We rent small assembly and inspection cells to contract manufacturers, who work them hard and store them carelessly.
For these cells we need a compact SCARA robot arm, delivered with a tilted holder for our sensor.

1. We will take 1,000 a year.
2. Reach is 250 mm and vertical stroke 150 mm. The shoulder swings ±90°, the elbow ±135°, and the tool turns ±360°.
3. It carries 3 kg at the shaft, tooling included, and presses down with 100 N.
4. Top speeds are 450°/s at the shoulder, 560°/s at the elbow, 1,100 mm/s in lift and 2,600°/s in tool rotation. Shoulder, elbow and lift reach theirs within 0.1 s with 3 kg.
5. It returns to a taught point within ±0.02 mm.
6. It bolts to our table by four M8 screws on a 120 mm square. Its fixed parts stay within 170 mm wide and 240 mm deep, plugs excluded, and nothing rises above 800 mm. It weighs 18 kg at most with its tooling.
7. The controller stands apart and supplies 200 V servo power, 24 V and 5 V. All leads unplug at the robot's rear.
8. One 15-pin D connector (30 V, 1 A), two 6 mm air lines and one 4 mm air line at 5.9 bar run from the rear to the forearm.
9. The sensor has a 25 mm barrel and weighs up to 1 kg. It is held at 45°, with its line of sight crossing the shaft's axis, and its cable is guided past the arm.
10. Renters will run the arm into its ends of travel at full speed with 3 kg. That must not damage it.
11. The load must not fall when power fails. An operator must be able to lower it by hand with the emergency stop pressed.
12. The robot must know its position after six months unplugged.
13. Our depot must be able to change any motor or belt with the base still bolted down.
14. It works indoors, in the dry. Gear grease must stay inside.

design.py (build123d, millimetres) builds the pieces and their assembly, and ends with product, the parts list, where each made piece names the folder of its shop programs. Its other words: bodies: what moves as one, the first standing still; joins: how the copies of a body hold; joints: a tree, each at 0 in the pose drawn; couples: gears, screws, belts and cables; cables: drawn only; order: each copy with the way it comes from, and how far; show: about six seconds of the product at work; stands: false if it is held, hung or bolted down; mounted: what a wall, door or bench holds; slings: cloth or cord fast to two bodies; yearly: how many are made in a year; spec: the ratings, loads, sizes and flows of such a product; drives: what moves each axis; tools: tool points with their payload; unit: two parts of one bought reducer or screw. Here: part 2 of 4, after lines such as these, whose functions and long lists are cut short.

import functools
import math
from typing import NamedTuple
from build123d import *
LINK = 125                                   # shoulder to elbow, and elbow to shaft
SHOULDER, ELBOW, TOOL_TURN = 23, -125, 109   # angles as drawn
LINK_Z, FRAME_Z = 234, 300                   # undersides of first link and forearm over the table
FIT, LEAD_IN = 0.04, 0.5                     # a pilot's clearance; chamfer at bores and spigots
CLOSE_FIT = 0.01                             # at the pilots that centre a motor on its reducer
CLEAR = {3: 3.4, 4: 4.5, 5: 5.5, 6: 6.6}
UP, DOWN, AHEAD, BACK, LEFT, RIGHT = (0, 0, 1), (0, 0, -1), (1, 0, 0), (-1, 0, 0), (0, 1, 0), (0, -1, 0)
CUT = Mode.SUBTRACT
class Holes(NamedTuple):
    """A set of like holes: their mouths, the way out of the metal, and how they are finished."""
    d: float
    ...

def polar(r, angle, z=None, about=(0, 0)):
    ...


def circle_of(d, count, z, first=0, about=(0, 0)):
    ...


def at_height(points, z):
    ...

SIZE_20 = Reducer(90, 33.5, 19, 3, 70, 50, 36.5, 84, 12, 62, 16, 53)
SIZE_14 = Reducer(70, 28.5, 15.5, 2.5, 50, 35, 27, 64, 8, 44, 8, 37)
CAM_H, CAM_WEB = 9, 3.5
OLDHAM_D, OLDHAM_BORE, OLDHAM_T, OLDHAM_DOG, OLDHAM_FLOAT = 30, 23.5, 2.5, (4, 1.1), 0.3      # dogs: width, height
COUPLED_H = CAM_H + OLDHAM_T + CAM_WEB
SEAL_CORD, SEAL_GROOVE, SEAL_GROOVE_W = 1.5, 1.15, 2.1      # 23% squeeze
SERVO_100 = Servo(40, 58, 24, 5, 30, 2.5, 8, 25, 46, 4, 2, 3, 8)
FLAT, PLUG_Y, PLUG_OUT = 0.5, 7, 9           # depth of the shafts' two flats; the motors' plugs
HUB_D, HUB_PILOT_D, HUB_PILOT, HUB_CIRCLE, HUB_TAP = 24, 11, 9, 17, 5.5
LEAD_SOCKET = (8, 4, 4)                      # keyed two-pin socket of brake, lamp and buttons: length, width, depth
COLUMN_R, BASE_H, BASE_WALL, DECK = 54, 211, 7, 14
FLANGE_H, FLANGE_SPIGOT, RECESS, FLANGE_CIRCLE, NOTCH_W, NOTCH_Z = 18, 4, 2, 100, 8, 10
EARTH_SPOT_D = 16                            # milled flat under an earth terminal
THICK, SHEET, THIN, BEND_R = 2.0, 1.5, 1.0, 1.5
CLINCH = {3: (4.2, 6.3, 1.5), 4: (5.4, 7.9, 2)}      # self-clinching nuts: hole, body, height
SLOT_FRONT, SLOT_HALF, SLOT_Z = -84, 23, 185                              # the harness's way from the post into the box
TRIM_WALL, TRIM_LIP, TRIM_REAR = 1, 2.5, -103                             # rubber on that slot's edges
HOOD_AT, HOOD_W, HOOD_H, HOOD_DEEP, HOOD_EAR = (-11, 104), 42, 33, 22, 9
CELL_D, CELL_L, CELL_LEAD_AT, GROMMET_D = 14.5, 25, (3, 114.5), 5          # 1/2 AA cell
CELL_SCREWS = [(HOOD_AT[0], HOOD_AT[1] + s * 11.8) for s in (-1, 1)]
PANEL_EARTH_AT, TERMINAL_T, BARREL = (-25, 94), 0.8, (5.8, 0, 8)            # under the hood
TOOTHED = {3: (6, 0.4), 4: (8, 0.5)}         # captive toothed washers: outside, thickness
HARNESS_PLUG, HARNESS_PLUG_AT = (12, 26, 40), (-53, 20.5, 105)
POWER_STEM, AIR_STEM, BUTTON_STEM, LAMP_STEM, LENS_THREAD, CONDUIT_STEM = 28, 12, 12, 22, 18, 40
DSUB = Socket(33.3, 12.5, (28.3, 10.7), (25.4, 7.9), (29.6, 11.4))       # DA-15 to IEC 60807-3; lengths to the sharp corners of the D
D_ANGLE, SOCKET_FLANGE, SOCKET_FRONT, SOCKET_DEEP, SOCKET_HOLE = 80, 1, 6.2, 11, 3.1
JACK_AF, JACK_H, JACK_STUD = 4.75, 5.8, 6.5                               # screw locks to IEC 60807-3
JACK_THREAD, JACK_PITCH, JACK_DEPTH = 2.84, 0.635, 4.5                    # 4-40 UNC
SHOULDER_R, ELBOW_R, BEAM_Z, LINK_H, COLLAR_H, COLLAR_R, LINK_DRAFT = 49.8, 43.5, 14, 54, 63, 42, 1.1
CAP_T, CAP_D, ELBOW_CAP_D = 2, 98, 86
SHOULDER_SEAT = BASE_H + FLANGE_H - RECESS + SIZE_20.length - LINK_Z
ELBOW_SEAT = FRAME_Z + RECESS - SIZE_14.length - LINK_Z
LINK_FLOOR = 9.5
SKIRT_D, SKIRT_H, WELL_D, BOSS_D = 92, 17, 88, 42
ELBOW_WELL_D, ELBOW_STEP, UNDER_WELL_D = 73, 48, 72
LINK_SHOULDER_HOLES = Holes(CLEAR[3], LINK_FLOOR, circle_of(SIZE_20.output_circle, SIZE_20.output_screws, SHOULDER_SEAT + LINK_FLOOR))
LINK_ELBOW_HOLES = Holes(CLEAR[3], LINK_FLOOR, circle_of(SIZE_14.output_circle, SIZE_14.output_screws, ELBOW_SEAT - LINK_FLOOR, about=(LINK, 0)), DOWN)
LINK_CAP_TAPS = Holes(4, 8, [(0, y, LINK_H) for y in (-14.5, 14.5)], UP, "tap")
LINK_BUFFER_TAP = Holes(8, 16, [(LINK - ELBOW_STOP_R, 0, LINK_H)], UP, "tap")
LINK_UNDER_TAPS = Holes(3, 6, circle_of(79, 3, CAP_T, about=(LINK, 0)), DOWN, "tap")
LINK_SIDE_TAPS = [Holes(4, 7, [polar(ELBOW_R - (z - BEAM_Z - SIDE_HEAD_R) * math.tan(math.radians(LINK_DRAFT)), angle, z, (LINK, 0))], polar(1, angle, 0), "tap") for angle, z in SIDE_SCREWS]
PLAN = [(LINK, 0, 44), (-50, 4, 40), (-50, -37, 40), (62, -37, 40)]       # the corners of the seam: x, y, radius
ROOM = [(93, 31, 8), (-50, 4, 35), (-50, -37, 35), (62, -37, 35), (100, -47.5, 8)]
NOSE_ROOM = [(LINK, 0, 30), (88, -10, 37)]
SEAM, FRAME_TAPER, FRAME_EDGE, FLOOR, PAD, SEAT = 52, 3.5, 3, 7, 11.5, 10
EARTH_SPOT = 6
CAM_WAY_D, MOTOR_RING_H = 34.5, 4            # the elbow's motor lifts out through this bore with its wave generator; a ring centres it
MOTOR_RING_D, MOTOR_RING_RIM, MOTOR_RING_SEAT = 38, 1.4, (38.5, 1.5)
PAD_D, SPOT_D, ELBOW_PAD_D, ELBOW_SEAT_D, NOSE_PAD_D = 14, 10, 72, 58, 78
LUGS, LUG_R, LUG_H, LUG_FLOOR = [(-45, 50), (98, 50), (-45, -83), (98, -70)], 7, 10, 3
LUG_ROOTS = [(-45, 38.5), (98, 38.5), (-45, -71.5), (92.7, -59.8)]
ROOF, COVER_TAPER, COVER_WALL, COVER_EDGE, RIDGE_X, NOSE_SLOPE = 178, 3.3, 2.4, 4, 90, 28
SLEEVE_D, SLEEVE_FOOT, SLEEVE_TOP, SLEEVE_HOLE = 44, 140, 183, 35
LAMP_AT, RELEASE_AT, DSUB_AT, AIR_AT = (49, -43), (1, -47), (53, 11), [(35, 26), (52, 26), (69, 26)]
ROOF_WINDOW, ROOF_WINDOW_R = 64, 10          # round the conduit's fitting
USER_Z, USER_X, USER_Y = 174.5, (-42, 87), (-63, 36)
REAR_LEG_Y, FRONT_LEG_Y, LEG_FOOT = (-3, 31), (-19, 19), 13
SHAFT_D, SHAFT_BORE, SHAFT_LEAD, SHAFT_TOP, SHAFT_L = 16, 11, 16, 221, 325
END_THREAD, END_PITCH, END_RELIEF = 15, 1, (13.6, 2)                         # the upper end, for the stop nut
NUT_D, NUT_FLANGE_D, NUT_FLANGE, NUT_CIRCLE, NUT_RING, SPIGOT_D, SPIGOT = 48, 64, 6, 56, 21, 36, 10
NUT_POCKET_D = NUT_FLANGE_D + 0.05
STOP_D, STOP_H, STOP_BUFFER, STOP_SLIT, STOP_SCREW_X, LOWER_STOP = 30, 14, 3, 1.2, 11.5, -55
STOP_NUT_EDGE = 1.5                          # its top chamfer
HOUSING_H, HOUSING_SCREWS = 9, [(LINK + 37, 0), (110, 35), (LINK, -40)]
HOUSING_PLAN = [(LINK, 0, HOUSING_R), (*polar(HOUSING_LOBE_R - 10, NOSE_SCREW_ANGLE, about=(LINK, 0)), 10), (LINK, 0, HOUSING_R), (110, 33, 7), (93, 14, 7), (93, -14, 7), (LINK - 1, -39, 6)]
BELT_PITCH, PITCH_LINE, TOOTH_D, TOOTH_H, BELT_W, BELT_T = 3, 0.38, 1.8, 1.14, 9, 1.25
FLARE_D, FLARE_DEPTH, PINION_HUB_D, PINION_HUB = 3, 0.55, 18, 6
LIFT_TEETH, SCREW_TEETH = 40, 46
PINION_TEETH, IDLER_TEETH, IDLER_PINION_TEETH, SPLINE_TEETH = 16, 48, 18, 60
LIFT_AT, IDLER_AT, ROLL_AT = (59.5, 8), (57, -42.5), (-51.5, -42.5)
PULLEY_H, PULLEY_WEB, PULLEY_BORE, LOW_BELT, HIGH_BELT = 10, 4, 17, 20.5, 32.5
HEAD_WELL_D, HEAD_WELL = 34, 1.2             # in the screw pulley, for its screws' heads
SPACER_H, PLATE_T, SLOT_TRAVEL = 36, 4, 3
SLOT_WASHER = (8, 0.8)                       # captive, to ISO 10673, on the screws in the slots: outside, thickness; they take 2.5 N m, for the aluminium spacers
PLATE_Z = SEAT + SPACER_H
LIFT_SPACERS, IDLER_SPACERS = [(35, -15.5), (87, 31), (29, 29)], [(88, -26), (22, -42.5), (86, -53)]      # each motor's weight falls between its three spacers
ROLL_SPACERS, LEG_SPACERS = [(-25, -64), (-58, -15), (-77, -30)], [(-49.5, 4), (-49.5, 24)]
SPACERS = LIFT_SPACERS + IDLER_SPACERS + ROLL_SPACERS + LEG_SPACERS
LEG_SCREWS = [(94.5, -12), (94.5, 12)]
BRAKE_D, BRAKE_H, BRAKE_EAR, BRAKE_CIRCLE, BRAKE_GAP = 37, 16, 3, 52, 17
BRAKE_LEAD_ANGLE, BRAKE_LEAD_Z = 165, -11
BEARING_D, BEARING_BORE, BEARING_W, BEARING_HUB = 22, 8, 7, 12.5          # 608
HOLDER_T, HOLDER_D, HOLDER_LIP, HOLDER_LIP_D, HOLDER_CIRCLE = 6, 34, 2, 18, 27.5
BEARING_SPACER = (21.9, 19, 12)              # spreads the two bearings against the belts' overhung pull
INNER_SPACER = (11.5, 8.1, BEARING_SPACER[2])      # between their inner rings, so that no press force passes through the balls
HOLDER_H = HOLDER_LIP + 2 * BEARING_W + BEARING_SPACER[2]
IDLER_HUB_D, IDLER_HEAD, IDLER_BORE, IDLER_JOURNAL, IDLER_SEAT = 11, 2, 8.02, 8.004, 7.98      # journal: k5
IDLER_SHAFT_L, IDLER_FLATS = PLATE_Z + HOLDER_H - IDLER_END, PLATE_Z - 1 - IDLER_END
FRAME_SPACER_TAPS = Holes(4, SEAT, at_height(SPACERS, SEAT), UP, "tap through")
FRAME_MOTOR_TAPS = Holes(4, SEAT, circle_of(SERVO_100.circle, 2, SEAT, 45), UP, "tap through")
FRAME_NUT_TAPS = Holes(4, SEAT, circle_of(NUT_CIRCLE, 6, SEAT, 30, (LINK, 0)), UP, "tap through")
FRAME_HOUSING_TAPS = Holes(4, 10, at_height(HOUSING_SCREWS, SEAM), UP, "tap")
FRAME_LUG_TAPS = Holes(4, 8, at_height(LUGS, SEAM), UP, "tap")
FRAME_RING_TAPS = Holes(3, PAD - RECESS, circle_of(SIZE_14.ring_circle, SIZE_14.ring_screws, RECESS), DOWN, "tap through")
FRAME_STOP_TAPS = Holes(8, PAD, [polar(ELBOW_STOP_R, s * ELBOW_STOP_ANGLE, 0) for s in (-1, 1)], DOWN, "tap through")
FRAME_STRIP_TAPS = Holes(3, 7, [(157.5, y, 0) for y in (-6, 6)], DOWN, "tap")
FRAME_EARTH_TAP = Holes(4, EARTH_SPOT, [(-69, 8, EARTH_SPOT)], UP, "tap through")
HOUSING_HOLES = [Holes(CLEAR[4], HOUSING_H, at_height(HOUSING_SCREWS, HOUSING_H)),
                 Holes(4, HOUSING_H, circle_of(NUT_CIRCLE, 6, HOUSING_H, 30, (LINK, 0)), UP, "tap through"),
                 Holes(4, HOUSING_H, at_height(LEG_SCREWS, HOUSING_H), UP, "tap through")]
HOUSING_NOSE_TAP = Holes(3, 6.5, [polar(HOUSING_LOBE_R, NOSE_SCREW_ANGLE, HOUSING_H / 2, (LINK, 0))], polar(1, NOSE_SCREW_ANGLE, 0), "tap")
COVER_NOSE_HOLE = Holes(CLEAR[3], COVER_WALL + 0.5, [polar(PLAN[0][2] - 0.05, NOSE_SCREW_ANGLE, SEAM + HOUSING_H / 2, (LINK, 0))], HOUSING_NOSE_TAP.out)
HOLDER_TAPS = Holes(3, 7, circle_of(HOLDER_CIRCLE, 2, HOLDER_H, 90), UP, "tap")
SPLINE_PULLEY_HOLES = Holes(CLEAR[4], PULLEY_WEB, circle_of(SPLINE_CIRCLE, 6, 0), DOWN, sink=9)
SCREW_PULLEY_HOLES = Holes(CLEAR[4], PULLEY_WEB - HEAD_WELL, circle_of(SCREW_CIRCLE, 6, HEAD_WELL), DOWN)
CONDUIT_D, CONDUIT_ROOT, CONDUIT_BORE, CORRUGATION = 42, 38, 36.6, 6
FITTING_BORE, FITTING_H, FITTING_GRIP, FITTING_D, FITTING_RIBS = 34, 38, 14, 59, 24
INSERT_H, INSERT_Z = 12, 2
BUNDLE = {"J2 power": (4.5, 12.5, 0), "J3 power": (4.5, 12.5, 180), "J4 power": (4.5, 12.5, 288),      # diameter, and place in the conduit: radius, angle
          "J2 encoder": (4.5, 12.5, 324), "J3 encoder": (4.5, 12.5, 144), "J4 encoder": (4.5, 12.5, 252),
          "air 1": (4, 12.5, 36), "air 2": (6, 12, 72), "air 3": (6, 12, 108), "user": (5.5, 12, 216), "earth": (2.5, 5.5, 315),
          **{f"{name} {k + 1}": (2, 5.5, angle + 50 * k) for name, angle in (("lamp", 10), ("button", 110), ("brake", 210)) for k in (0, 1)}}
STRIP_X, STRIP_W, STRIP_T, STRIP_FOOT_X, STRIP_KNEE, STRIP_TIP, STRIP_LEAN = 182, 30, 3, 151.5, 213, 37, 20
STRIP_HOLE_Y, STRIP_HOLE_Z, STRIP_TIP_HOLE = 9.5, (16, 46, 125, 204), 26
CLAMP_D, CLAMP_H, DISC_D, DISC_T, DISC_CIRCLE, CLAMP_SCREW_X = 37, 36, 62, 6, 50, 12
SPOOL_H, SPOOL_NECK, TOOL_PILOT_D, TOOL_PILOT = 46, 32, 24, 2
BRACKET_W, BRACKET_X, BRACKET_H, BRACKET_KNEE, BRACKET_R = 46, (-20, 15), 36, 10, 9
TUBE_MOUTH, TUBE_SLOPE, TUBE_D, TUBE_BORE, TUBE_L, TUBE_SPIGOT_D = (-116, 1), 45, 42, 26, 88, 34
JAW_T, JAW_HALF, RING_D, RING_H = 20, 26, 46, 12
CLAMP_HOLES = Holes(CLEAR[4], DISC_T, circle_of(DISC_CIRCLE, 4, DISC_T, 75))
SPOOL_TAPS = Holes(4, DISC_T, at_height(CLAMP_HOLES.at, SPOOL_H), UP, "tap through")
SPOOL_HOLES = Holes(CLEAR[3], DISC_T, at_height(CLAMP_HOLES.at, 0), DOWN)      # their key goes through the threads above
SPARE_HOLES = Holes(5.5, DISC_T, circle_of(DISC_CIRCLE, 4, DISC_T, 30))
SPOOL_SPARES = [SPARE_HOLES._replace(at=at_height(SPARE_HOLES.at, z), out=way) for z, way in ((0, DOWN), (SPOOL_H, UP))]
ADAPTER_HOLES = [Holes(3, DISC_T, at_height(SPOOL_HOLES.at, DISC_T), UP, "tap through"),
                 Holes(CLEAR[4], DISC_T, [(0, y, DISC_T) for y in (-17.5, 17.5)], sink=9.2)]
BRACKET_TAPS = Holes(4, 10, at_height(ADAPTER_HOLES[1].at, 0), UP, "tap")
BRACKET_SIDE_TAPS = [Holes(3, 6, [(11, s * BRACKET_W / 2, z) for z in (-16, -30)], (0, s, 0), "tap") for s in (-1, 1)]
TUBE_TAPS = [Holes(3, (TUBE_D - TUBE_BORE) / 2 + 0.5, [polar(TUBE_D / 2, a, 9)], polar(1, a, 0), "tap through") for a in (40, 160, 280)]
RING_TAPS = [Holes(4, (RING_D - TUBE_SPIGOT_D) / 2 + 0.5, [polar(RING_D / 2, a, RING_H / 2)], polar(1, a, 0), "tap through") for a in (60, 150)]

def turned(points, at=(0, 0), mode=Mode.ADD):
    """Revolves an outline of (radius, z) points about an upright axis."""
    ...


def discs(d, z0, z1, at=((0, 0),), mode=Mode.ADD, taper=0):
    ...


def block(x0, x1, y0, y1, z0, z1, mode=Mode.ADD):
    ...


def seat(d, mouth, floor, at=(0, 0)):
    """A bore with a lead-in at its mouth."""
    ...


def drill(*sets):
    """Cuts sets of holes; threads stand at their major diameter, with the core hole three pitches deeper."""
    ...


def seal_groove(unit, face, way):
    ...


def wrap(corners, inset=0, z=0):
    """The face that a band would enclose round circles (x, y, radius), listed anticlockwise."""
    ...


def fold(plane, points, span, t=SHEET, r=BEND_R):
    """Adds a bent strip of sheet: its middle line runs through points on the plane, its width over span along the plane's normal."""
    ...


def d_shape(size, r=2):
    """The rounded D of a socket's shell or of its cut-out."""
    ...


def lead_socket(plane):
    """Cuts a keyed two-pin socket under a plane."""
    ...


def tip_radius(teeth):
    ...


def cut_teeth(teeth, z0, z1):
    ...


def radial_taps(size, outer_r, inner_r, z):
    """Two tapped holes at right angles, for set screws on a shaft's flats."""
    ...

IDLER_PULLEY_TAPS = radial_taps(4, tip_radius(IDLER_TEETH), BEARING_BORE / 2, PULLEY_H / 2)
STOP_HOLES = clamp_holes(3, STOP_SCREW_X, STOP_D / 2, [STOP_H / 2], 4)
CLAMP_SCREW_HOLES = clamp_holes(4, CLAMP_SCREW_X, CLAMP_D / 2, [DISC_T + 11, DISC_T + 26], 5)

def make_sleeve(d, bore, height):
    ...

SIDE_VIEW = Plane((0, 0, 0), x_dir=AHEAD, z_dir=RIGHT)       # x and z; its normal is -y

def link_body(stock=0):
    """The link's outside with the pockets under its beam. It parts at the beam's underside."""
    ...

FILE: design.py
def make_first_link():
    with BuildPart() as link:
        add(link_body())
        discs(SKIRT_D, 0, SKIRT_H, mode=CUT)
        seat(SIZE_20.output_d, SKIRT_H, SHOULDER_SEAT)
        turned([(BOSS_D / 2, LINK_H), (WELL_D / 2, LINK_H), (WELL_D / 2, SHOULDER_SEAT + LINK_FLOOR), (BOSS_D / 2, SHOULDER_SEAT + LINK_FLOOR)], mode=CUT)
        seat(ELBOW_WELL_D, COLLAR_H, ELBOW_STEP, (LINK, 0))
        seat(SIZE_14.output_d, ELBOW_STEP, ELBOW_SEAT, (LINK, 0))
        discs(UNDER_WELL_D, 0, ELBOW_SEAT - LINK_FLOOR, [(LINK, 0)], CUT)
        drill(LINK_SHOULDER_HOLES, LINK_ELBOW_HOLES, LINK_CAP_TAPS, LINK_BUFFER_TAP, LINK_UNDER_TAPS, *LINK_SIDE_TAPS)
    return link.part


def make_shoulder_cap():
    with BuildPart() as cap:
        discs(CAP_D, 0, CAP_T)
        discs(CLEAR[4], 0, CAP_T, LINK_CAP_TAPS.at, CUT)
    return cap.part


def make_elbow_cap():
    with BuildPart() as cap:
        discs(ELBOW_CAP_D, 0, CAP_T)
        discs(CLEAR[3], 0, CAP_T, [(x - LINK, y) for x, y, _ in LINK_UNDER_TAPS.at], CUT)
    return cap.part


# ================================================================ forearm
def lug_section(lug, root, share, r, z):
    """A lug's round end, run into the wall; share moves it from the screw toward its root."""
    centre, way = Vector(lug) + (Vector(root) - Vector(lug)) * share, (Vector(root) - Vector(lug)).normalized()
    return wrap([(centre.X, centre.Y, r), (centre.X + 8 * way.X, centre.Y + 8 * way.Y, r)], z=z)


def frame_room(stock=0):
    """The hollow of the forearm's casting, round the pads on its floor."""
    top = SEAM + stock
    with BuildPart() as room:
        extrude(wrap(ROOM, FRAME_TAPER * (1 - FLOOR / SEAM), FLOOR), top - FLOOR, dir=UP, taper=-math.degrees(math.atan(FRAME_TAPER / SEAM)))
        fillet(room.faces().sort_by(Axis.Z)[0].edges(), 3)
        extrude(wrap(NOSE_ROOM, 1.5, PAD), top - PAD, dir=UP, taper=-2)
        for d, at in [(ELBOW_PAD_D, (0, 0)), (NOSE_PAD_D, (LINK, 0)), *[(PAD_D, p[:2]) for p in SPACERS + FRAME_STOP_TAPS.at]]:
            turned([(0, FLOOR), (d / 2 + PAD - FLOOR, FLOOR), (d / 2, PAD), (0, PAD)], at, CUT)
    return room.part


def frame_body(stock=0):
    """The forearm's casting: a tub with four lugs, a thick nose and pads on its floor. It parts at the rim."""
    top = SEAM + stock
    with BuildPart() as body:
        extrude(wrap(PLAN, FRAME_TAPER), top, dir=UP, taper=-math.degrees(math.atan(FRAME_TAPER / SEAM)))
        fillet(body.faces().sort_by(Axis.Z)[0].edges(), FRAME_EDGE)
        for lug, root in zip(LUGS, LUG_ROOTS):
            loft([lug_section(lug, root, *ring) for ring in ((1, 3.5, 5), (0, LUG_R - 0.5, SEAM - 12), (0, LUG_R + stock / 24, top))], ruled=True)
        add(frame_room(stock), mode=CUT)
    return body.part


def make_forearm_frame():
    with BuildPart() as frame:
        add(frame_body())
        seat(NUT_POCKET_D, SEAM, SEAT, (LINK, 0))
        seat(NUT_D, SEAT, 0, (LINK, 0))
        discs(ELBOW_SEAT_D, SEAT, PAD, mode=CUT)
        discs(SPOT_D, SEAT, SEAM, SPACERS, CUT)
        discs(EARTH_SPOT_D, EARTH_SPOT, SEAM, FRAME_EARTH_TAP.at, CUT)
        discs(MOTOR_RING_SEAT[0], SEAT - MOTOR_RING_SEAT[1], SEAT, mode=CUT)
        seat(CAM_WAY_D, SEAT - MOTOR_RING_SEAT[1], 0)
        seat(SIZE_14.d, 0, RECESS)
        drill(FRAME_SPACER_TAPS, FRAME_MOTOR_TAPS, FRAME_NUT_TAPS, FRAME_HOUSING_TAPS, FRAME_LUG_TAPS, FRAME_RING_TAPS, FRAME_STOP_TAPS, FRAME_STRIP_TAPS, FRAME_EARTH_TAP)
    return frame.part


def make_elbow_motor_ring():
    """Centres the elbow's motor in the frame's bore, and lifts out with it; its rim lies on z = 0, and a bead of flange sealant round it, under the motor's flange, keeps the grease in."""
    bore, r, rim, foot, c = SERVO_100.pilot_d / 2, (CAM_WAY_D - CLOSE_FIT) / 2, MOTOR_RING_D / 2, MOTOR_RING_RIM - MOTOR_RING_H, LEAD_IN
    with BuildPart() as ring:
        turned([(bore, foot), (r - c, foot), (r, foot + c), (r, 0), (rim, 0), (rim, MOTOR_RING_RIM), (bore, MOTOR_RING_RIM)])
    return ring.part


def cover_form(wall=0):
    """The cover's hood; with a wall, the room inside it."""
    draft = math.degrees(math.atan(COVER_TAPER / (ROOF - SEAM)))
    slope = Plane((RIDGE_X, 0, ROOF), z_dir=Vector(UP).rotate(Axis.Y, NOSE_SLOPE)).offset(-wall)
    with BuildPart() as form:
        extrude(wrap(PLAN, wall, SEAM), ROOF - wall - SEAM, dir=UP, taper=draft)
        split(bisect_by=slope, keep=Keep.BOTTOM)
        fillet([e for e in form.edges().filter_by(Axis.Y) if e.center().Z > ROOF - 4 and e.center().X > RIDGE_X - 2], 25 - wall)
        tops = [f for f in form.faces() if f.normal_at().Z > 0.5]
        fillet([e for f in tops for e in f.edges() if sum(any(e.is_same(o) for o in g.edges()) for g in tops) == 1], COVER_EDGE - wall)
    return form.part


def cover_openings():
    """The roof's windows round the fittings and the shaft, and the screw holes of the lugs."""
    with BuildPart() as openings:
        with BuildSketch(Plane.XY.offset(ROOF - COVER_WALL - 0.3)) as windows:
            RectangleRounded(ROOF_WINDOW, ROOF_WINDOW, ROOF_WINDOW_R)
            with Locations((RELEASE_AT[0], RELEASE_AT[1] / 2 - 6)):
                SlotCenterToCenter(-RELEASE_AT[1] - 12, 26, rotation=90)
            with Locations((47, 18.5)):
                RectangleRounded(64, 32, 7)
            with Locations(LAMP_AT):
                Circle(15.5)
        extrude(amount=COVER_WALL + 1)
        discs(SLEEVE_HOLE, SLEEVE_FOOT, ROOF, [(LINK, 0)], taper=-1)
        for lug in LUGS:
            turned([(0, SEAM), (CLEAR[4] / 2, SEAM), (CLEAR[4] / 2, SEAM + LUG_FLOOR), (4.1, SEAM + LUG_FLOOR), (4.3, SEAM + LUG_H), (0, SEAM + LUG_H)], lug)
    return openings.part


def cover_outside():
    with BuildPart() as outside:
        r, lean = SLEEVE_D / 2, (SLEEVE_TOP - SLEEVE_FOOT) * math.tan(math.radians(0.6))
        turned([(r + lean, SLEEVE_FOOT), (r, SLEEVE_TOP), (r - 2, SLEEVE_TOP), (r - 2 - lean, SLEEVE_FOOT)], (LINK, 0))
        add(cover_form())
        for lug, root in zip(LUGS, LUG_ROOTS):
            extrude(lug_section(lug, root, 0, LUG_R, SEAM), LUG_H, dir=UP, taper=1.5)
    return outside.part


def cover_moulding():
    with BuildPart() as moulding:
        add(cover_outside())
        add(cover_form(COVER_WALL), mode=CUT)
        add(cover_openings(), mode=CUT)
    return moulding.part


def make_cover():
    with BuildPart() as cover:
        add(cover_moulding())
        drill(COVER_NOSE_HOLE)
    return cover.part


LEG_HOLES = Holes(CLEAR[4], THICK, at_height(LEG_SPACERS, PLATE_Z + THICK) + at_height(LEG_SCREWS, SEAM + HOUSING_H + THICK))
JACK_TAPS = Holes(3, THICK, [(DSUB_AT[0] + s * DSUB.screws / 2, DSUB_AT[1], USER_Z) for s in (-1, 1)], UP, "tap through")      # beside the leg a nut would have no room


def make_user_plate():
    """Carries the roof's fittings on two legs."""
    (x0, x1), z, corner = USER_X, USER_Z - THICK / 2, THICK + BEND_R
    rear, front = PLATE_Z + THICK / 2, SEAM + HOUSING_H + THICK / 2
    with BuildPart() as plate:
        with BuildSketch(Plane.XY.offset(USER_Z)) as top:
            Polygon((x0 + corner, USER_Y[0]), (x1 - 20, USER_Y[0]), (x1 - corner, USER_Y[0] + 12), (x1 - corner, USER_Y[1]), (x0 + corner, USER_Y[1]), align=None)
        extrude(amount=-THICK)
        fold(SIDE_VIEW, [(0, z), (x0, z), (x0, rear), (x0 - LEG_FOOT, rear)], (-REAR_LEG_Y[1], -REAR_LEG_Y[0]), THICK)
        fold(SIDE_VIEW, [(x1 - 20, z), (x1, z), (x1, front), (x1 + LEG_FOOT, front)], (-FRONT_LEG_Y[1], -FRONT_LEG_Y[0]), THICK)
        with BuildSketch(Plane.XY.offset(USER_Z)):
            for d, places in ((CONDUIT_STEM + 0.4, [(0, 0)]), (LAMP_STEM + 0.3, [LAMP_AT]), (BUTTON_STEM + 0.3, [RELEASE_AT]), (AIR_STEM + 0.3, AIR_AT)):
                with Locations(*places):
                    Circle(d / 2)
            with Locations(DSUB_AT):
                add(d_shape(DSUB.cut))
        extrude(amount=-THICK, mode=CUT)
        drill(LEG_HOLES, JACK_TAPS)
    return plate.part


def make_nut_housing():
    """Holds the screw nut over the frame's nose."""
    with BuildPart() as housing:
        extrude(wrap(HOUSING_PLAN), HOUSING_H, dir=UP)
        seat(NUT_D, 0, HOUSING_H, (LINK, 0))
        drill(*HOUSING_HOLES, HOUSING_NOSE_TAP)
    return housing.part


def from_centre(points, centre):
    return [(x - centre[0], y - centre[1]) for x, y in points]


def cut_slots(places, height):
    """Slots along x, by which a belt is tensioned."""
    with BuildSketch() as slots:
        with Locations(*places):
            SlotCenterToCenter(SLOT_TRAVEL, CLEAR[4])
    extrude(slots.sketch, height, mode=CUT)


MOTOR_PLATE_TAPS = Holes(4, PLATE_T, circle_of(SERVO_100.circle, 2, PLATE_T, 45), UP, "tap through")
BRAKE_TAPS = Holes(3, PLATE_T, circle_of(BRAKE_CIRCLE, 3, PLATE_T), UP, "tap through")
LIFT_SLOTS, ROLL_SLOTS, HOLDER_SLOTS = from_centre(LIFT_SPACERS, LIFT_AT), from_centre(ROLL_SPACERS, ROLL_AT), from_centre(IDLER_SPACERS, IDLER_AT)
LIFT_PLATE_PLAN = [*[(*LIFT_SLOTS[k], 7) for k in (1, 2, 0)], (17, -17, 5), (BRAKE_CIRCLE / 2, 0, 5)]
ROLL_PLATE_PLAN = [(*ROLL_SLOTS[0], 6), (16, 16, 5), *[(*p, 6) for p in ROLL_SLOTS[1:]], (-16, -16, 5)]
HOLDER_PLAN = [(*HOLDER_SLOTS[0], 7), (0, 0, 18.5), (*HOLDER_SLOTS[1], 7), (0, -1, 18), (*HOLDER_SLOTS[2], 7)]


def make_motor_plate(plan, slots, *taps):
    """Slides on its spacers to tension a belt."""
    with BuildPart() as plate:
        extrude(wrap(plan), PLATE_T, dir=UP)
        discs(SERVO_100.pilot_d + 0.2, 0, PLATE_T, mode=CUT)
        cut_slots(slots, PLATE_T)
        drill(*taps)
    return plate.part


def make_lift_plate():
    return make_motor_plate(LIFT_PLATE_PLAN, LIFT_SLOTS, MOTOR_PLATE_TAPS, BRAKE_TAPS)


def make_roll_plate():
    return make_motor_plate(ROLL_PLATE_PLAN, ROLL_SLOTS, MOTOR_PLATE_TAPS)


def make_idler_holder():
    """Carries the roll drive's intermediate shaft."""
    with BuildPart() as holder:
        extrude(wrap(HOLDER_PLAN), HOLDER_T, dir=UP)
        discs(HOLDER_D, HOLDER_T, HOLDER_H)
        seat(BEARING_D, HOLDER_H, HOLDER_LIP)
        discs(HOLDER_LIP_D, 0, HOLDER_LIP, mode=CUT)
        cut_slots(HOLDER_SLOTS, HOLDER_T)
        drill(HOLDER_TAPS)
    return holder.part


def make_bearing_spacer():
    return make_sleeve(*BEARING_SPACER)


def make_inner_spacer():
    return make_sleeve(*INNER_SPACER)

def make_idler_shaft():
    r, end, journal, head, c = BEARING_BORE / 2, IDLER_SEAT / 2, IDLER_JOURNAL / 2, IDLER_HUB_D / 2, LEAD_IN
    shoulder, top = IDLER_FLATS + 1 + HOLDER_LIP, IDLER_SHAFT_L + IDLER_HEAD
    with BuildPart() as shaft:
        turned([(0, 0), (end - c, 0), (end, c), (end, shoulder - 1), (journal, shoulder), (journal, IDLER_SHAFT_L), (head, IDLER_SHAFT_L), (head, top), (0, top)])
        block(r - FLAT, r, -r, r, 0, IDLER_FLATS, CUT)
        block(-r, r, r - FLAT, r, 0, IDLER_FLATS, CUT)
    return shaft.part


IDLER_PULLEY_H = PLATE_Z + HOLDER_LIP - HIGH_BELT + 0.5


def make_idler_pulley():
    r, bore, c = tip_radius(IDLER_TEETH), IDLER_BORE / 2, LEAD_IN
    with BuildPart() as pulley:
        turned([(bore, 0), (r, 0), (r, PULLEY_H), (IDLER_HUB_D / 2, PULLEY_H), (IDLER_HUB_D / 2, IDLER_PULLEY_H), (bore + c, IDLER_PULLEY_H), (bore, IDLER_PULLEY_H - c)])
        cut_teeth(IDLER_TEETH, 0, PULLEY_H)
        drill(*IDLER_PULLEY_TAPS)
    return pulley.part


def make_nut_pulley(teeth, holes, well=0):
    """A toothed cup that fits over a nut's spigot."""
    with BuildPart() as pulley:
        discs(2 * tip_radius(teeth), 0, PULLEY_H)
        seat(SPIGOT_D, PULLEY_H, PULLEY_WEB)
        discs(PULLEY_BORE, 0, PULLEY_WEB, mode=CUT)
        if well:
            discs(HEAD_WELL_D, 0, well, mode=CUT)
        cut_teeth(teeth, 0, PULLEY_H)
        drill(holes)
    return pulley.part


def make_spline_pulley():
    return make_nut_pulley(SPLINE_TEETH, SPLINE_PULLEY_HOLES)


def make_screw_pulley():
    return make_nut_pulley(SCREW_TEETH, SCREW_PULLEY_HOLES, HEAD_WELL)


def make_collar(d, edge, lead_in):
    r, bore, c = STOP_D / 2, d / 2, LEAD_IN
    inside = [(bore + lead_in, STOP_H), (bore, STOP_H - lead_in), (bore, lead_in), (bore + lead_in, 0)] if lead_in else [(bore, STOP_H), (bore, 0)]
    with BuildPart() as collar:
        turned([(r - c, 0), (r, c), (r, STOP_H - edge), (r - edge, STOP_H), *inside])
        drill(*STOP_HOLES)
        block(0, r, -STOP_SLIT / 2, STOP_SLIT / 2, 0, STOP_H, CUT)
    return collar.part


def make_stop_collar():
    return make_collar(SHAFT_D, LEAD_IN, LEAD_IN)


def make_stop_nut():
    """Screwed down onto the shoulder of the shaft's upper end, and locked by its pinch screw."""
    return make_collar(END_THREAD, STOP_NUT_EDGE, 0)


# ================================================================ strip and tool
STRIP_TIP_PLANE = Plane((STRIP_X, 0, STRIP_KNEE), x_dir=LEFT, z_dir=Vector(AHEAD).rotate(Axis.Y, -STRIP_LEAN)).offset(STRIP_T / 2)
STRIP_TAPS = [Holes(3, STRIP_T, [(STRIP_X + STRIP_T / 2, s * STRIP_HOLE_Y, z) for z in STRIP_HOLE_Z for s in (-1, 1)], AHEAD, "tap through"),
              Holes(3, STRIP_T, [tuple(STRIP_TIP_PLANE.from_local_coords((s * STRIP_HOLE_Y, STRIP_TIP_HOLE))) for s in (-1, 1)], tuple(STRIP_TIP_PLANE.z_dir), "tap through")]


def make_strip():
    """Guides the tool's cables past the nose. It bears 24 N at its tip, and is no handle."""
    with BuildPart() as strip:
        fold(SIDE_VIEW, [(STRIP_FOOT_X, -STRIP_T / 2), (STRIP_X, -STRIP_T / 2), (STRIP_X, STRIP_KNEE), polar(STRIP_TIP, 90 + STRIP_LEAN, about=(STRIP_X, STRIP_KNEE))],
             (-STRIP_W / 2, STRIP_W / 2), STRIP_T, STRIP_T)
        fillet([e for e in strip.edges() if e.center().Z > STRIP_KNEE + 30 and abs(e.length - STRIP_T) < 0.01], 3)
        drill(*STRIP_TAPS, Holes(CLEAR[3], STRIP_T, FRAME_STRIP_TAPS.at))
    return strip.part


def make_tool_clamp():
    bore, c, top = SHAFT_D / 2, LEAD_IN, DISC_T + CLAMP_H
    with BuildPart() as clamp:
        turned([(bore, 0), (DISC_D / 2, 0), (DISC_D / 2, DISC_T - c), (DISC_D / 2 - c, DISC_T), (CLAMP_D / 2, DISC_T), (CLAMP_D / 2, top - c), (CLAMP_D / 2 - c, top), (bore + c, top), (bore, top - c)])
        seat(TOOL_PILOT_D, 0, TOOL_PILOT + 0.5)
        drill(CLAMP_HOLES, SPARE_HOLES, *CLAMP_SCREW_HOLES)
        block(0, DISC_D / 2, -STOP_SLIT / 2, STOP_SLIT / 2, 0, top, CUT)      # sawn through the disc too
    return clamp.part


def make_tool_spool():
    r, neck, pilot, c = DISC_D / 2, SPOOL_NECK / 2, (TOOL_PILOT_D - FIT) / 2, LEAD_IN
    with BuildPart() as spool:
        turned([(SHAFT_D / 2, 0), (r, 0), (r, DISC_T), (neck, DISC_T), (neck, SPOOL_H - DISC_T), (r, SPOOL_H - DISC_T), (r, SPOOL_H),
                (pilot, SPOOL_H), (pilot, SPOOL_H + TOOL_PILOT - c), (pilot - c, SPOOL_H + TOOL_PILOT), (SHAFT_D / 2, SPOOL_H + TOOL_PILOT)])
        seat(TOOL_PILOT_D, 0, TOOL_PILOT + 0.5)
        drill(SPOOL_TAPS, SPOOL_HOLES, *SPOOL_SPARES)
    return spool.part


def make_tool_adapter():
    r, pilot, c = DISC_D / 2, (TOOL_PILOT_D - FIT) / 2, LEAD_IN
    with BuildPart() as adapter:
        turned([(0, 0), (r, 0), (r, DISC_T), (pilot, DISC_T), (pilot, DISC_T + TOOL_PILOT - c), (pilot - c, DISC_T + TOOL_PILOT), (0, DISC_T + TOOL_PILOT)])
        drill(*ADAPTER_HOLES)
    return adapter.part


TUBE_PLANE = Plane((TUBE_MOUTH[0], 0, TUBE_MOUTH[1]), x_dir=Vector(DOWN).rotate(Axis.Y, TUBE_SLOPE), z_dir=Vector(AHEAD).rotate(Axis.Y, TUBE_SLOPE))


def bracket_side():
    """The bracket from the side: a block under the adapter, a neck, and a jaw square to the tube."""
    jaw = [(p.X, p.Z) for p in (TUBE_PLANE.from_local_coords((u * JAW_HALF, 0, TUBE_L + v * JAW_T)) for u, v in ((-1, 0), (1, 0), (1, 1), (-1, 1)))]
    knee = (BRACKET_X[0], -BRACKET_KNEE)
    with BuildSketch(SIDE_VIEW) as side:
        Polygon((BRACKET_X[0], 0), knee, (jaw[0][0], knee[1] + jaw[0][0] - knee[0]), *jaw, (jaw[3][0], -BRACKET_H), (BRACKET_X[1], -BRACKET_H), (BRACKET_X[1], 0), align=None)
        fillet([v for v in side.vertices() if any(math.dist((v.X, v.Y), p) < 0.01 for p in (knee, jaw[0]))], BRACKET_R)      # the cutter's radius
    return side.sketch.face()


def make_tool_bracket():
    with BuildPart() as bracket:
        extrude(bracket_side(), BRACKET_W / 2, both=True)
        with BuildSketch(TUBE_PLANE.offset(TUBE_L)):
            Circle(TUBE_SPIGOT_D / 2)
        extrude(amount=JAW_T, mode=CUT)
        drill(BRACKET_TAPS, *BRACKET_SIDE_TAPS)
    return bracket.part


def make_tool_tube():
    r, bore, spigot, c, end = TUBE_D / 2, TUBE_BORE / 2, (TUBE_SPIGOT_D - FIT) / 2, LEAD_IN, TUBE_L + JAW_T + RING_H
    with BuildPart() as tube:
        turned([(bore + c, 0), (r - c, 0), (r, c), (r, TUBE_L), (spigot, TUBE_L), (spigot, end - c), (spigot - c, end), (bore, end), (bore, c)])
        drill(*TUBE_TAPS)
    return tube.part


def make_tool_ring():
    r, bore, c = RING_D / 2, TUBE_SPIGOT_D / 2, LEAD_IN
    with BuildPart() as ring:
        turned([(bore + c, 0), (r - c, 0), (r, c), (r, RING_H - c), (r - c, RING_H), (bore, RING_H), (bore, c)])
        drill(*RING_TAPS)
    return ring.part


# ================================================================ bought units
def roller_track(unit, grow=0, mode=Mode.ADD):
    r, z, half = unit.roller_r, (unit.brim + unit.ring) / 2, 2.4 + grow
    turned([(r - half, z), (r, z - half), (r + half, z), (r, z + half)], mode=mode)


def make_flexspline(unit):
    r = unit.cup_d / 2
    with BuildPart() as flexspline:
        turned([(r - 0.6, 0), (unit.d / 2 - LEAD_IN, 0), ((unit.d - CLOSE_FIT) / 2, LEAD_IN), ((unit.d - CLOSE_FIT) / 2, unit.brim), (r, unit.brim), (r, unit.length - 1), (r - 0.6, unit.length - 1)])
        seal_groove(unit, 0, 1)
        discs(CLEAR[3], 0, unit.brim, circle_of(unit.ring_circle, unit.ring_screws, 0), CUT)
    return flexspline.part


def make_bearing_ring(unit):
    with BuildPart() as ring:
        discs(unit.d - CLOSE_FIT, unit.brim, unit.ring)
        discs(2 * unit.roller_r + 0.8, unit.brim, unit.ring, mode=CUT)
        roller_track(unit, mode=CUT)
        discs(CLEAR[3], unit.brim, unit.ring, circle_of(unit.ring_circle, unit.ring_screws, 0), CUT)
    return ring.part


def make_rollers(unit):
    with BuildPart() as rollers:
        roller_track(unit)
    return rollers.part


def output_taps(unit):
    return Holes(3, 8, circle_of(unit.output_circle, unit.output_screws, unit.length), UP, "tap")


def make_circular_spline(unit):
    cup, r, out, top = unit.cup_d / 2, unit.roller_r - 0.4, (unit.output_d - FIT) / 2, unit.length
    with BuildPart() as spline:
        turned([(cup + 1.5, unit.brim + 0.6), (r, unit.brim + 0.6), (r, unit.ring), (out, unit.ring), (out, top - LEAD_IN), (out - LEAD_IN, top), (cup + 0.05, top), (cup + 0.05, top - CAM_H), (cup + 1.5, top - CAM_H)])
        roller_track(unit, 0.03, CUT)
        seal_groove(unit, top, -1)
        drill(output_taps(unit))
    return spline.part


def oldham_dogs(z, way, turn, play=0, mode=Mode.ADD):
    """Two dogs that stand on a face, or the slots in which they slide."""
    with BuildSketch(Plane.XY.offset(z)) as dogs:
        Circle(OLDHAM_D / 2 + play)
        Circle(OLDHAM_BORE / 2 - play, mode=CUT)
        Rectangle(2 * OLDHAM_D, OLDHAM_DOG[0] + play, rotation=turn, mode=Mode.INTERSECT)
    extrude(dogs.sketch, way * (OLDHAM_DOG[1] + play), mode=mode)


def make_coupling_flange(unit):
    z = unit.length - COUPLED_H
    with BuildPart() as flange:
        discs(OLDHAM_D, z, z + CAM_WEB)
        discs(HUB_PILOT_D, z, z + CAM_WEB, mode=CUT)
        discs(CLEAR[3], z, z + CAM_WEB, circle_of(HUB_CIRCLE, 4, 0, 45), CUT)
        oldham_dogs(z + CAM_WEB, 1, 0)
    return flange.part


def make_oldham_ring(unit):
    z = unit.length - CAM_H
    with BuildPart() as ring:
        discs(OLDHAM_D, z - OLDHAM_T, z)
        discs(OLDHAM_BORE, z - OLDHAM_T, z, mode=CUT)
        oldham_dogs(z - OLDHAM_T, 1, 0, CLOSE_FIT, CUT)
        oldham_dogs(z, -1, 90, CLOSE_FIT, CUT)
    return ring.part


def make_wave_generator(unit):
    """The cam with its thin bearing; a rim keeps ring and flange under it, and lets them float."""
    r, z, foot, bore, room = unit.cup_d / 2 - 0.63, unit.length - CAM_H, unit.length - COUPLED_H, OLDHAM_BORE / 2, OLDHAM_D / 2 + OLDHAM_FLOAT
    with BuildPart() as cam:
        turned([(bore, z), (room, z), (room, foot), (room - 1.5, foot), (room - 1.5, foot - 1), (room + 1, foot - 1), (room + 1, z), (r, z), (r, unit.length - 1), (bore, unit.length - 1)])
        oldham_dogs(z, -1, 90)
    return cam.part


def servo_screws(servo, z=0):
    return circle_of(servo.circle, servo.screws, z, -45)


def make_stator(servo):
    """Case, winding and both bearings; the flange's face is z = 0, and the shaft points up."""
    half, bore, journal = servo.square / 2, servo.square / 4, servo.shaft_d / 2 + 0.02
    with BuildPart() as stator:
        with BuildSketch():
            RectangleRounded(servo.square, servo.square, servo.square / 9)
        extrude(amount=-servo.body)
        with BuildSketch(Plane.XY.offset(-servo.flange)):
            with PolarLocations(servo.circle / 2 + 4, 4, 45):
                SlotCenterToCenter(8, 2 * servo.screw + 0.4)
        extrude(amount=-servo.body, mode=CUT)
        turned([(0, 0), ((servo.pilot_d - CLOSE_FIT) / 2, 0), ((servo.pilot_d - CLOSE_FIT) / 2, servo.pilot - LEAD_IN), (servo.pilot_d / 2 - LEAD_IN, servo.pilot), (0, servo.pilot)])
        block(-half - PLUG_OUT, -half + 1, PLUG_Y - 5, PLUG_Y + 5, 26 - servo.body, 12 - servo.body)       # keyed power plug
        turned([(0, servo.pilot), (journal, servo.pilot), (journal, -9), (bore, -9), (bore, 9 - servo.body), (journal, 9 - servo.body), (journal, -servo.body), (0, -servo.body)], mode=CUT)
        discs(CLEAR[servo.screw], -servo.flange, 0, servo_screws(servo), CUT)
    return stator.part


def shaft_tap(servo):
    return Holes(servo.end_screw, servo.end_depth, [(0, 0, servo.shaft)], UP, "tap")


def make_rotor(servo):
    """Shaft, magnets and code disc."""
    r, drum, end, disc = servo.shaft_d / 2, servo.square / 4 - 0.4, servo.shaft, -servo.body - 6
    with BuildPart() as rotor:
        turned([(0, end), (r - LEAD_IN, end), (r, end - LEAD_IN), (r, -9.1), (drum, -9.1), (drum, 9.1 - servo.body), (r, 9.1 - servo.body), (r, disc + 1), (12, disc + 1), (12, disc), (0, disc)])
        block(r - FLAT, r, -r, r, servo.pilot + 2, end, CUT)
        block(-r, r, r - FLAT, r, servo.pilot + 2, end, CUT)
        drill(shaft_tap(servo))
    return rotor.part


def make_encoder(servo):
    half, z = servo.square / 2, -servo.body
    with BuildPart() as encoder:
        with BuildSketch(Plane.XY.offset(z)):
            RegularPolygon(half - 1, 8, major_radius=False, rotation=22.5)
        extrude(amount=-servo.encoder)
        block(-half - PLUG_OUT, -half + 4, -PLUG_Y - 5, -PLUG_Y + 5, z, z - 9)       # keyed signal plug
        discs(28, z - 10, z, mode=CUT)
    return encoder.part


def make_quill():
    """The ball screw spline's shaft, from its tool end."""
    r, bore, plain, groove = SHAFT_D / 2 - 0.005, SHAFT_BORE / 2, 48, 1.2
    shoulder, end, neck, run_out = SHAFT_L - STOP_H, END_THREAD / 2, END_RELIEF[0] / 2, END_RELIEF[1]
    with BuildPart() as shaft:
        turned([(bore, 0), (r - LEAD_IN, 0), (r, LEAD_IN), (r, shoulder), (neck, shoulder), (neck, shoulder + run_out), (end, shoulder + run_out),
                (end, SHAFT_L - LEAD_IN), (end - LEAD_IN, SHAFT_L), (bore, SHAFT_L)])
        track = Edge.make_helix(SHAFT_LEAD, SHAFT_LEAD, r + 0.4)
        turn = Solid.sweep(Face(Wire.make_circle(groove, Plane(track @ 0, z_dir=track % 0))), track, is_frenet=True)
        for k in range(int((SHAFT_L - plain - STOP_H) // SHAFT_LEAD)):
            add(turn.moved(Pos(0, 0, plain + k * SHAFT_LEAD)), mode=CUT)
        discs(2 * groove + 0.2, 0, SHAFT_L, circle_of(SHAFT_D + 0.4, 3, 0, 60), CUT)
    return shaft.part


def nut_taps(circle):
    return Holes(4, 7, circle_of(circle, 6, SPIGOT), UP, "tap")


def ball_rows(grow=0, mode=Mode.ADD):
    for z in (-5.5, 5.5 - NUT_RING):
        with Locations((0, 0, z)):
            Torus(SPIGOT_D / 2 + 0.8, 2 + grow, mode=mode)


def make_nut_ring():
    """The outer ring of a nut's support bearing; the flange's outer face is z = 0."""
    r, flange = (NUT_D - FIT) / 2, (NUT_FLANGE_D - 0.02) / 2
    with BuildPart() as ring:
        turned([(SPIGOT_D / 2 + 0.6, 0), (flange - LEAD_IN, 0), (flange, -LEAD_IN), (flange, -NUT_FLANGE), (r, -NUT_FLANGE), (r, LEAD_IN - NUT_RING), (r - LEAD_IN, -NUT_RING), (SPIGOT_D / 2 + 0.6, -NUT_RING)])
        ball_rows(0.03, CUT)
        discs(CLEAR[4], -NUT_FLANGE, 0, circle_of(NUT_CIRCLE, 6, 0, 30), CUT)
    return ring.part


def make_nut(length, taps, splined):
    r, bore = (SPIGOT_D - FIT) / 2, SHAFT_D / 2 + 0.02
    with BuildPart() as nut:
        turned([(bore, SPIGOT), (r - LEAD_IN, SPIGOT), (r, SPIGOT - LEAD_IN), (r, SPIGOT - length + 2), (r - 2, SPIGOT - length), (bore, SPIGOT - length)])
        ball_rows()
        if splined:
            discs(2.55, SPIGOT - length + 3, SPIGOT - 3, circle_of(SHAFT_D + 0.4, 3, 0, 60))
        drill(taps)
    return nut.part


FLANGED_H = BELT_W + 3
LIFT_PULLEY_TAPS = radial_taps(4, tip_radius(LIFT_TEETH), BEARING_BORE / 2, FLANGED_H / 2)
PINION_TAPS = radial_taps(4, PINION_HUB_D / 2, BEARING_BORE / 2, FLANGED_H + PINION_HUB / 2)


def make_flanged_pulley(teeth, taps, hub=0):
    r, height = tip_radius(teeth), FLANGED_H
    with BuildPart() as pulley:
        discs(2 * r, 1, height - 1)
        cut_teeth(teeth, 1, height - 1)
        for z in (0, height - 1):
            discs(2 * r + 3.4, z, z + 1)
        if hub:
            discs(PINION_HUB_D, height, height + hub)
        discs(IDLER_BORE, 0, height + hub, mode=CUT)
        drill(*taps)
    return pulley.part


def make_belt(a, teeth_a, b, teeth_b):
    """A timing belt as it lies on two pulleys; the teeth that are in mesh are left off."""
    wheels = [(*a, tip_radius(teeth_a)), (*b, tip_radius(teeth_b))]
    inside = wrap(wheels, -0.01)
    teeth = [span @ (k * BELT_PITCH / span.length) for span in wrap(wheels, TOOTH_H - TOOTH_D / 2).edges().filter_by(GeomType.LINE) for k in range(int(span.length / BELT_PITCH) + 1)]
    with BuildPart() as belt:
        extrude(wrap(wheels, -BELT_T), BELT_W, dir=UP)
        extrude(inside, BELT_W, dir=UP, mode=CUT)
        discs(TOOTH_D, 0, BELT_W, [(p.X, p.Y) for p in teeth if all(math.dist((p.X, p.Y), w[:2]) > w[2] + TOOTH_D / 2 + 0.1 for w in wheels)])
    return belt.part


BRAKE_LEAD = Plane(polar(BRAKE_D / 2 + LEAD_SOCKET[2] + 1, BRAKE_LEAD_ANGLE, BRAKE_LEAD_Z), x_dir=polar(1, BRAKE_LEAD_ANGLE + 90, 0), z_dir=polar(1, BRAKE_LEAD_ANGLE, 0))


def make_brake():
    """Coil, springs and armature in their case; the ears' upper face is z = 0."""
    with BuildPart() as brake:
        discs(BRAKE_D, -BRAKE_H, 0)
        with BuildSketch():
            with PolarLocations(BRAKE_CIRCLE / 2 - 5, 3):
                SlotCenterToCenter(10, 6.6)
        extrude(amount=-BRAKE_EAR)
        turned([(0, 0), (7, 0), (7, -2.9), (15.5, -2.9), (15.5, -6.1), (6, -6.1), (6, -BRAKE_H), (0, -BRAKE_H)], mode=CUT)
        discs(CLEAR[3], -BRAKE_EAR, 0, circle_of(BRAKE_CIRCLE, 3, 0), CUT)
        with BuildSketch(BRAKE_LEAD):
            Rectangle(LEAD_SOCKET[0] + 2, LEAD_SOCKET[1] + 3)
        extrude(amount=-LEAD_SOCKET[2] - 3)
        lead_socket(BRAKE_LEAD)
    return brake.part


def make_brake_disc():
    r = SERVO_100.shaft_d / 2 + 0.01
    with BuildPart() as disc:
        turned([(0, 2), (6.5, 2), (6.5, -3), (15, -3), (15, -6), (0, -6)])
        with BuildSketch(Plane.XY.offset(-6)):
            Circle(r)
            with Locations((-FLAT, FLAT)):
                Rectangle(2 * r, 2 * r, mode=Mode.INTERSECT)
        extrude(amount=8, mode=CUT)
    return disc.part


def hexagon(across, z0, z1, sides=6, mode=Mode.ADD):
    with BuildSketch(Plane.XY.offset(z0)) as flats:
        RegularPolygon(across / 2, sides, major_radius=False)
    extrude(flats.sketch, z1 - z0, mode=mode)


def make_spacer(size, across, height, stud):
    """A hexagon spacer, tapped at its top, with a stud or a second thread below."""
    with BuildPart() as spacer:
        hexagon(across, 0, height)
        discs(size, height - 9, height, mode=CUT)
        discs(size, *((-stud, 0) if stud else (0, 9)), mode=Mode.ADD if stud else CUT)
    return spacer.part


def make_panel_nut(d, across, height):
    with BuildPart() as nut:
        hexagon(across, -height, 0)
        discs(d, -height, 0, mode=CUT)
    return nut.part


def make_pin(d, length):
    """A dowel pin, from z = 0."""
    r, c = d / 2, round(d / 10, 1)
    with BuildPart() as pin:
        turned([(0, 0), (r - c, 0), (r, c), (r, length - c), (r - c, length), (0, length)])
    return pin.part


def make_hex_nut(d, across, height):
    with BuildPart() as nut:
        hexagon(across, 0, height)
        discs(d, 0, height, mode=CUT)
    return nut.part


def make_clinch_nut(d):
    hole, body, height = CLINCH[d]
    with BuildPart() as nut:
        turned([(d / 2, -0.9), (hole / 2, -0.9), (hole / 2, 0), (body / 2, 0), (body / 2, height), (d / 2, height)])
    return nut.part


def make_terminal():
    """A ring terminal with its barrel bent up."""
    with BuildPart() as terminal:
        discs(8.6, 0, TERMINAL_T)
        block(0, BARREL[0], -1.8, 1.8, 0, TERMINAL_T)
        discs(3.6, 0, BARREL[2], [BARREL])
        discs(4.3, 0, TERMINAL_T, mode=CUT)
    return terminal.part


def make_cable_insert():
    """Grips each cable and tube of the harness in a conduit fitting; its slits are left off."""
    with BuildPart() as insert:
        discs(FITTING_BORE + 0.3, -INSERT_H / 2, INSERT_H / 2)
        for d, radius, angle in BUNDLE.values():
            discs(d, -INSERT_H / 2, INSERT_H / 2, [polar(radius, angle)], CUT)
    return insert.part


def make_fitting_body():
    with BuildPart() as body:
        turned([(0, -12), (CONDUIT_STEM / 2, -12), (CONDUIT_STEM / 2, 0), (24, 0), (24, 10), (25.2, 10), (25.2, 12), (24, 12), (24, FITTING_GRIP), (0, FITTING_GRIP)])
        hexagon(55, 0, 6, 8)
        discs(FITTING_BORE, -12, FITTING_GRIP, mode=CUT)
    return body.part


def make_fitting_cap():
    r, bore, rib = FITTING_D / 2, CONDUIT_D / 2 + 0.02, FITTING_GRIP + 0.3 + 1.5 * CORRUGATION
    with BuildPart() as cap:
        turned([(24.05, 7), (r - 3, 7), (r - 3, 11), (r, 12), (r, FITTING_H - 7), (r - 1.5, FITTING_H - 3), (r - 5, FITTING_H), (bore, FITTING_H),
                (bore, rib + 0.7), (bore - 1.5, rib + 0.7), (bore - 1.5, rib - 0.7), (bore, rib - 0.7), (bore, FITTING_GRIP + 0.1), (24.05, FITTING_GRIP + 0.1),
                (24.05, 12.1), (25.4, 12.1), (25.4, 9.9), (24.05, 9.9)])
        discs(4, 11, FITTING_H - 6, circle_of(FITTING_D + 2, FITTING_RIBS, 0), CUT)
    return cap.part


def make_lamp():
    with BuildPart() as lamp:
        turned([(0, -20), (LAMP_STEM / 2, -20), (LAMP_STEM / 2, 0), (14, 0), (14, 8), (12.5, 8), (12.5, 10), (14.5, 10), (14.5, 19), (13.5, 20), (LENS_THREAD / 2, 20), (LENS_THREAD / 2, 25), (0, 25)])
        lead_socket(Plane((0, 0, -20), x_dir=AHEAD, z_dir=DOWN))
    return lamp.part


def make_lens():
    with BuildPart() as lens:
        discs(25, 20, 37)
        fillet(lens.edges().sort_by(Axis.Z)[-1], 9)
        discs(LENS_THREAD, 20, 30, mode=CUT)
    return lens.part


def make_button():
    with BuildPart() as button:
        turned([(0, -15), (BUTTON_STEM / 2, -15), (BUTTON_STEM / 2, 0), (8, 0), (8, 3), (6.2, 3), (6.2, 7), (5.2, 8), (0, 8)])
        lead_socket(Plane((0, 0, -15), x_dir=AHEAD, z_dir=DOWN))
    return button.part


def make_air_fitting(tube):
    with BuildPart() as fitting:
        turned([(tube / 2, -14), (AIR_STEM / 2, -14), (AIR_STEM / 2, 0), (tube / 2 + 3.5, 0), (tube / 2 + 3.5, 14 + tube), (tube / 2 + 1.5, 14 + tube), (tube / 2 + 1.5, 15.5 + tube),
                (tube / 2 + 3, 15.5 + tube), (tube / 2 + 3, 17 + tube), (tube / 2, 17 + tube), (tube / 2, 4), (tube / 2 - 1, 4), (tube / 2 - 1, 0), (tube / 2, 0)])
        hexagon(14, 0, 4)
        discs(tube - 2, 0, 4, mode=CUT)
    return fitting.part


def make_shell_connector(size):
    """A D-shaped socket on a flange, held from outside by two jack posts."""
    face = SOCKET_FLANGE + SOCKET_FRONT
    with BuildPart() as socket:
        with BuildSketch():
            RectangleRounded(size.screws + 6, size.flange, 1)
            with GridLocations(size.screws, 0, 2, 1):
                Circle(SOCKET_HOLE / 2, mode=CUT)
        extrude(amount=SOCKET_FLANGE)
        extrude(d_shape(size.rear), -SOCKET_DEEP)
        extrude(d_shape(size.front), face)
        with BuildSketch(Plane.XY.offset(face)):
            with GridLocations(2.77, 2.84, int(size.front[0] / 2.77) - 2, 2):
                Rectangle(1, 1)
        extrude(amount=-4, mode=CUT)
    return socket.part


def make_jack_post():
    """Holds a D socket to its plate, and takes a jackscrew of the plug."""
    with BuildPart() as post:
        hexagon(JACK_AF, 0, JACK_H)
        discs(3, -JACK_STUD, 0)
        discs(JACK_THREAD, JACK_H - JACK_DEPTH, JACK_H, mode=CUT)
    return post.part


def make_harness_plug():
    """Parts the arm's three motor cables and its earth from the rear plate; both halves as one piece."""
    thick, wide, long = HARNESS_PLUG
    with BuildPart() as plug:
        block(-thick / 2, thick / 2, -wide / 2, wide / 2, -long / 2, long / 5)
        block(1 - thick / 2, thick / 2 - 1, 1 - wide / 2, wide / 2 - 1, long / 5, long / 2)
        block(-thick / 2 - 2, 0, -3, 3, 0, long / 3)      # latch and key
    return plug.part


def make_line_plug(size):
    """A keyed plug and socket on a lead, with a sunk latch; both halves as one piece."""
    thick, wide, long = size
    with BuildPart() as plug:
        block(-thick / 2, thick / 2, -wide / 2, wide / 2, -long / 2, long / 5)
        block(0.7 - thick / 2, thick / 2 - 0.7, 0.7 - wide / 2, wide / 2 - 0.7, long / 5, long / 2)
        block(-thick / 2, 0, -1.5, 1.5, 0, long / 3)
    return plug.part


def make_edge_trim():
    """Grips the three edges of the harness's slot in the box's top."""
    with BuildPart() as trim:
        block(TRIM_REAR, SLOT_FRONT + TRIM_LIP, -SLOT_HALF - TRIM_LIP, SLOT_HALF + TRIM_LIP, -THICK - TRIM_WALL, TRIM_WALL)
        block(TRIM_REAR, SLOT_FRONT + TRIM_LIP, -SLOT_HALF - TRIM_LIP, SLOT_HALF + TRIM_LIP, 0.1 - THICK, -0.1, CUT)
        block(TRIM_REAR, SLOT_FRONT, -SLOT_HALF, SLOT_HALF, -THICK, 0)
        block(TRIM_REAR, SLOT_FRONT - TRIM_WALL, TRIM_WALL - SLOT_HALF, SLOT_HALF - TRIM_WALL, -THICK - TRIM_WALL, TRIM_WALL, CUT)
    return trim.part


def make_power_connector():
    with BuildPart() as socket:
        turned([(0, -16), (POWER_STEM / 2, -16), (POWER_STEM / 2, 0), (17.5, 0), (17.5, 5), (16, 5), (16, 17), (15, 18), (13, 18), (13, 6), (0, 6)])
        discs(1.6, 6, 15, [*circle_of(19, 12, 0), *circle_of(9.5, 6, 0), (0, 0)])
        block(11.5, 14, -1, 1, 6, 17)
    return socket.part


def make_cell():
    with BuildPart() as cell:
        with Locations((0, 0, 2.5 + CELL_D / 2)):
            Cylinder(CELL_D / 2, CELL_L, rotation=(0, 90, 0))
    return cell.part


def make_cell_holder():
    with BuildPart() as holder:
        block(-CELL_L / 2 - 2, CELL_L / 2 + 2, -5, 5, 0, 2.5)
        block(-5, 5, -8.2, 8.2, 0, 12.5)
        for s in (-1, 1):
            block(s * CELL_L / 2, s * (CELL_L / 2 + 2), -5, 5, 0, 13)
        add(make_cell(), mode=CUT)
        block(-4, 4, -15, 15, 0, 1.5)
        drill(Holes(CLEAR[3], 1.5, [(0, p[1] - HOOD_AT[1], 1.5) for p in CELL_SCREWS]))
    return holder.part


def make_grommet():
    r = GROMMET_D / 2
    with BuildPart() as grommet:
        turned([(1.1, 1.2), (r + 1.2, 1.2), (r + 1.2, 0), (r, 0), (r, -SHEET), (r + 1, -SHEET), (r, -SHEET - 1.2), (1.1, -SHEET - 1.2)])
    return grommet.part


def make_tie_mount():
    with BuildPart() as mount:
        block(-8, 8, -7, 7, 0, 7)
        block(-4.5, 4.5, -7, 7, 2.5, 7, CUT)
        block(-8, 8, -3, 3, 2.5, 5, CUT)
        discs(CLEAR[3], 0, 2.5, mode=CUT)
    return mount.part


def make_ring(bore, outside, height):
    return make_sleeve(outside, bore, height)


def make_o_ring(bore):
    with BuildPart() as ring:
        Torus((bore + SEAL_CORD) / 2, SEAL_CORD / 2)
    return ring.part


@functools.cache
def make_screw(name):
    """A standard screw, from its name: its origin is on the face that bears, and its shank points down."""
    kind, size = name.split()
    d, length = map(float, size[1:].split("x"))
    r, button = d / 2, (0.95 if d < 6 else 0.875) * d
    head = {"ISO4762": [(0.75 * d + 0.5, 0), (0.75 * d + 0.5, 0.9 * d), (0.67 * d + 0.5, d)],
            "ISO7380": [(button, 0), (button, 0.08 * d), (0.8 * button, 0.36 * d), (0.39 * d, 0.55 * d)],
            "ISO7045": [(1.2 * d - 0.8, 0), (1.2 * d - 0.8, 0.35 * d), (0.9 * d - 0.4, 0.64 * d), (0.55 * d, 0.78 * d)],
            "ISO10642": [(1.12 * d, 0)], "ISO4026": [], "ISO4017": []}[kind]
    top = head[-1][1] if head else 0
    with BuildPart() as screw:
        turned([(0, -length), (0.77 * r, -length), (r, 0.12 * d - length), (r, -0.62 * d if kind == "ISO10642" else 0), *head, (0, top)])
        if kind == "ISO4017":
            hexagon(10, 0, 4)
        elif kind == "ISO7045":
            block(-0.45 * d, 0.45 * d, -0.1 * d, 0.1 * d, 0.35 * d, top, CUT)
            block(-0.1 * d, 0.1 * d, -0.45 * d, 0.45 * d, 0.35 * d, top, CUT)
        else:
            hexagon({"ISO4762": 0.78, "ISO4026": 0.5}.get(kind, 0.63) * d, top - 0.4 * d, top, mode=CUT)
    return screw.part


@functools.cache
def make_toothed_screw(name):
    """The same with a captive toothed washer, whose underside is the origin."""
    d = int(name.split()[1][1])
    outside, thick = TOOTHED[d]
    with BuildPart() as screw:
        with BuildSketch():
            Circle(outside / 2)
            with PolarLocations(outside / 2, 8):
                Rectangle(0.2 * d, 0.25 * d, mode=CUT)
        extrude(amount=thick)
        with Locations((0, 0, thick)):
            add(make_screw(name))
    return screw.part


@functools.cache
def make_slot_screw(name):
    """The same with a captive plain washer, which bridges a slot."""
    outside, thick = SLOT_WASHER
    with BuildPart() as screw:
        discs(outside, 0, thick)
        with Locations((0, 0, thick)):
            add(make_screw(name))
    return screw.part


# ================================================================ where things stand
FLIP = Rot(180, 0, 0)

ON_LINK = Pos(0, 0, LINK_Z) * Rot(0, 0, SHOULDER)
ON_FRAME = Rot(0, 0, SHOULDER) * Pos(LINK, 0, FRAME_Z) * Rot(0, 0, ELBOW)
ON_SHAFT = ON_FRAME * Pos(LINK, 0, 0)
ON_DECK = Pos(0, 0, BASE_H)
SHOULDER_MOTOR, SHOULDER_GEAR = Pos(0, 0, BASE_H - FLANGE_SPIGOT), Pos(0, 0, BASE_H + FLANGE_H - RECESS)
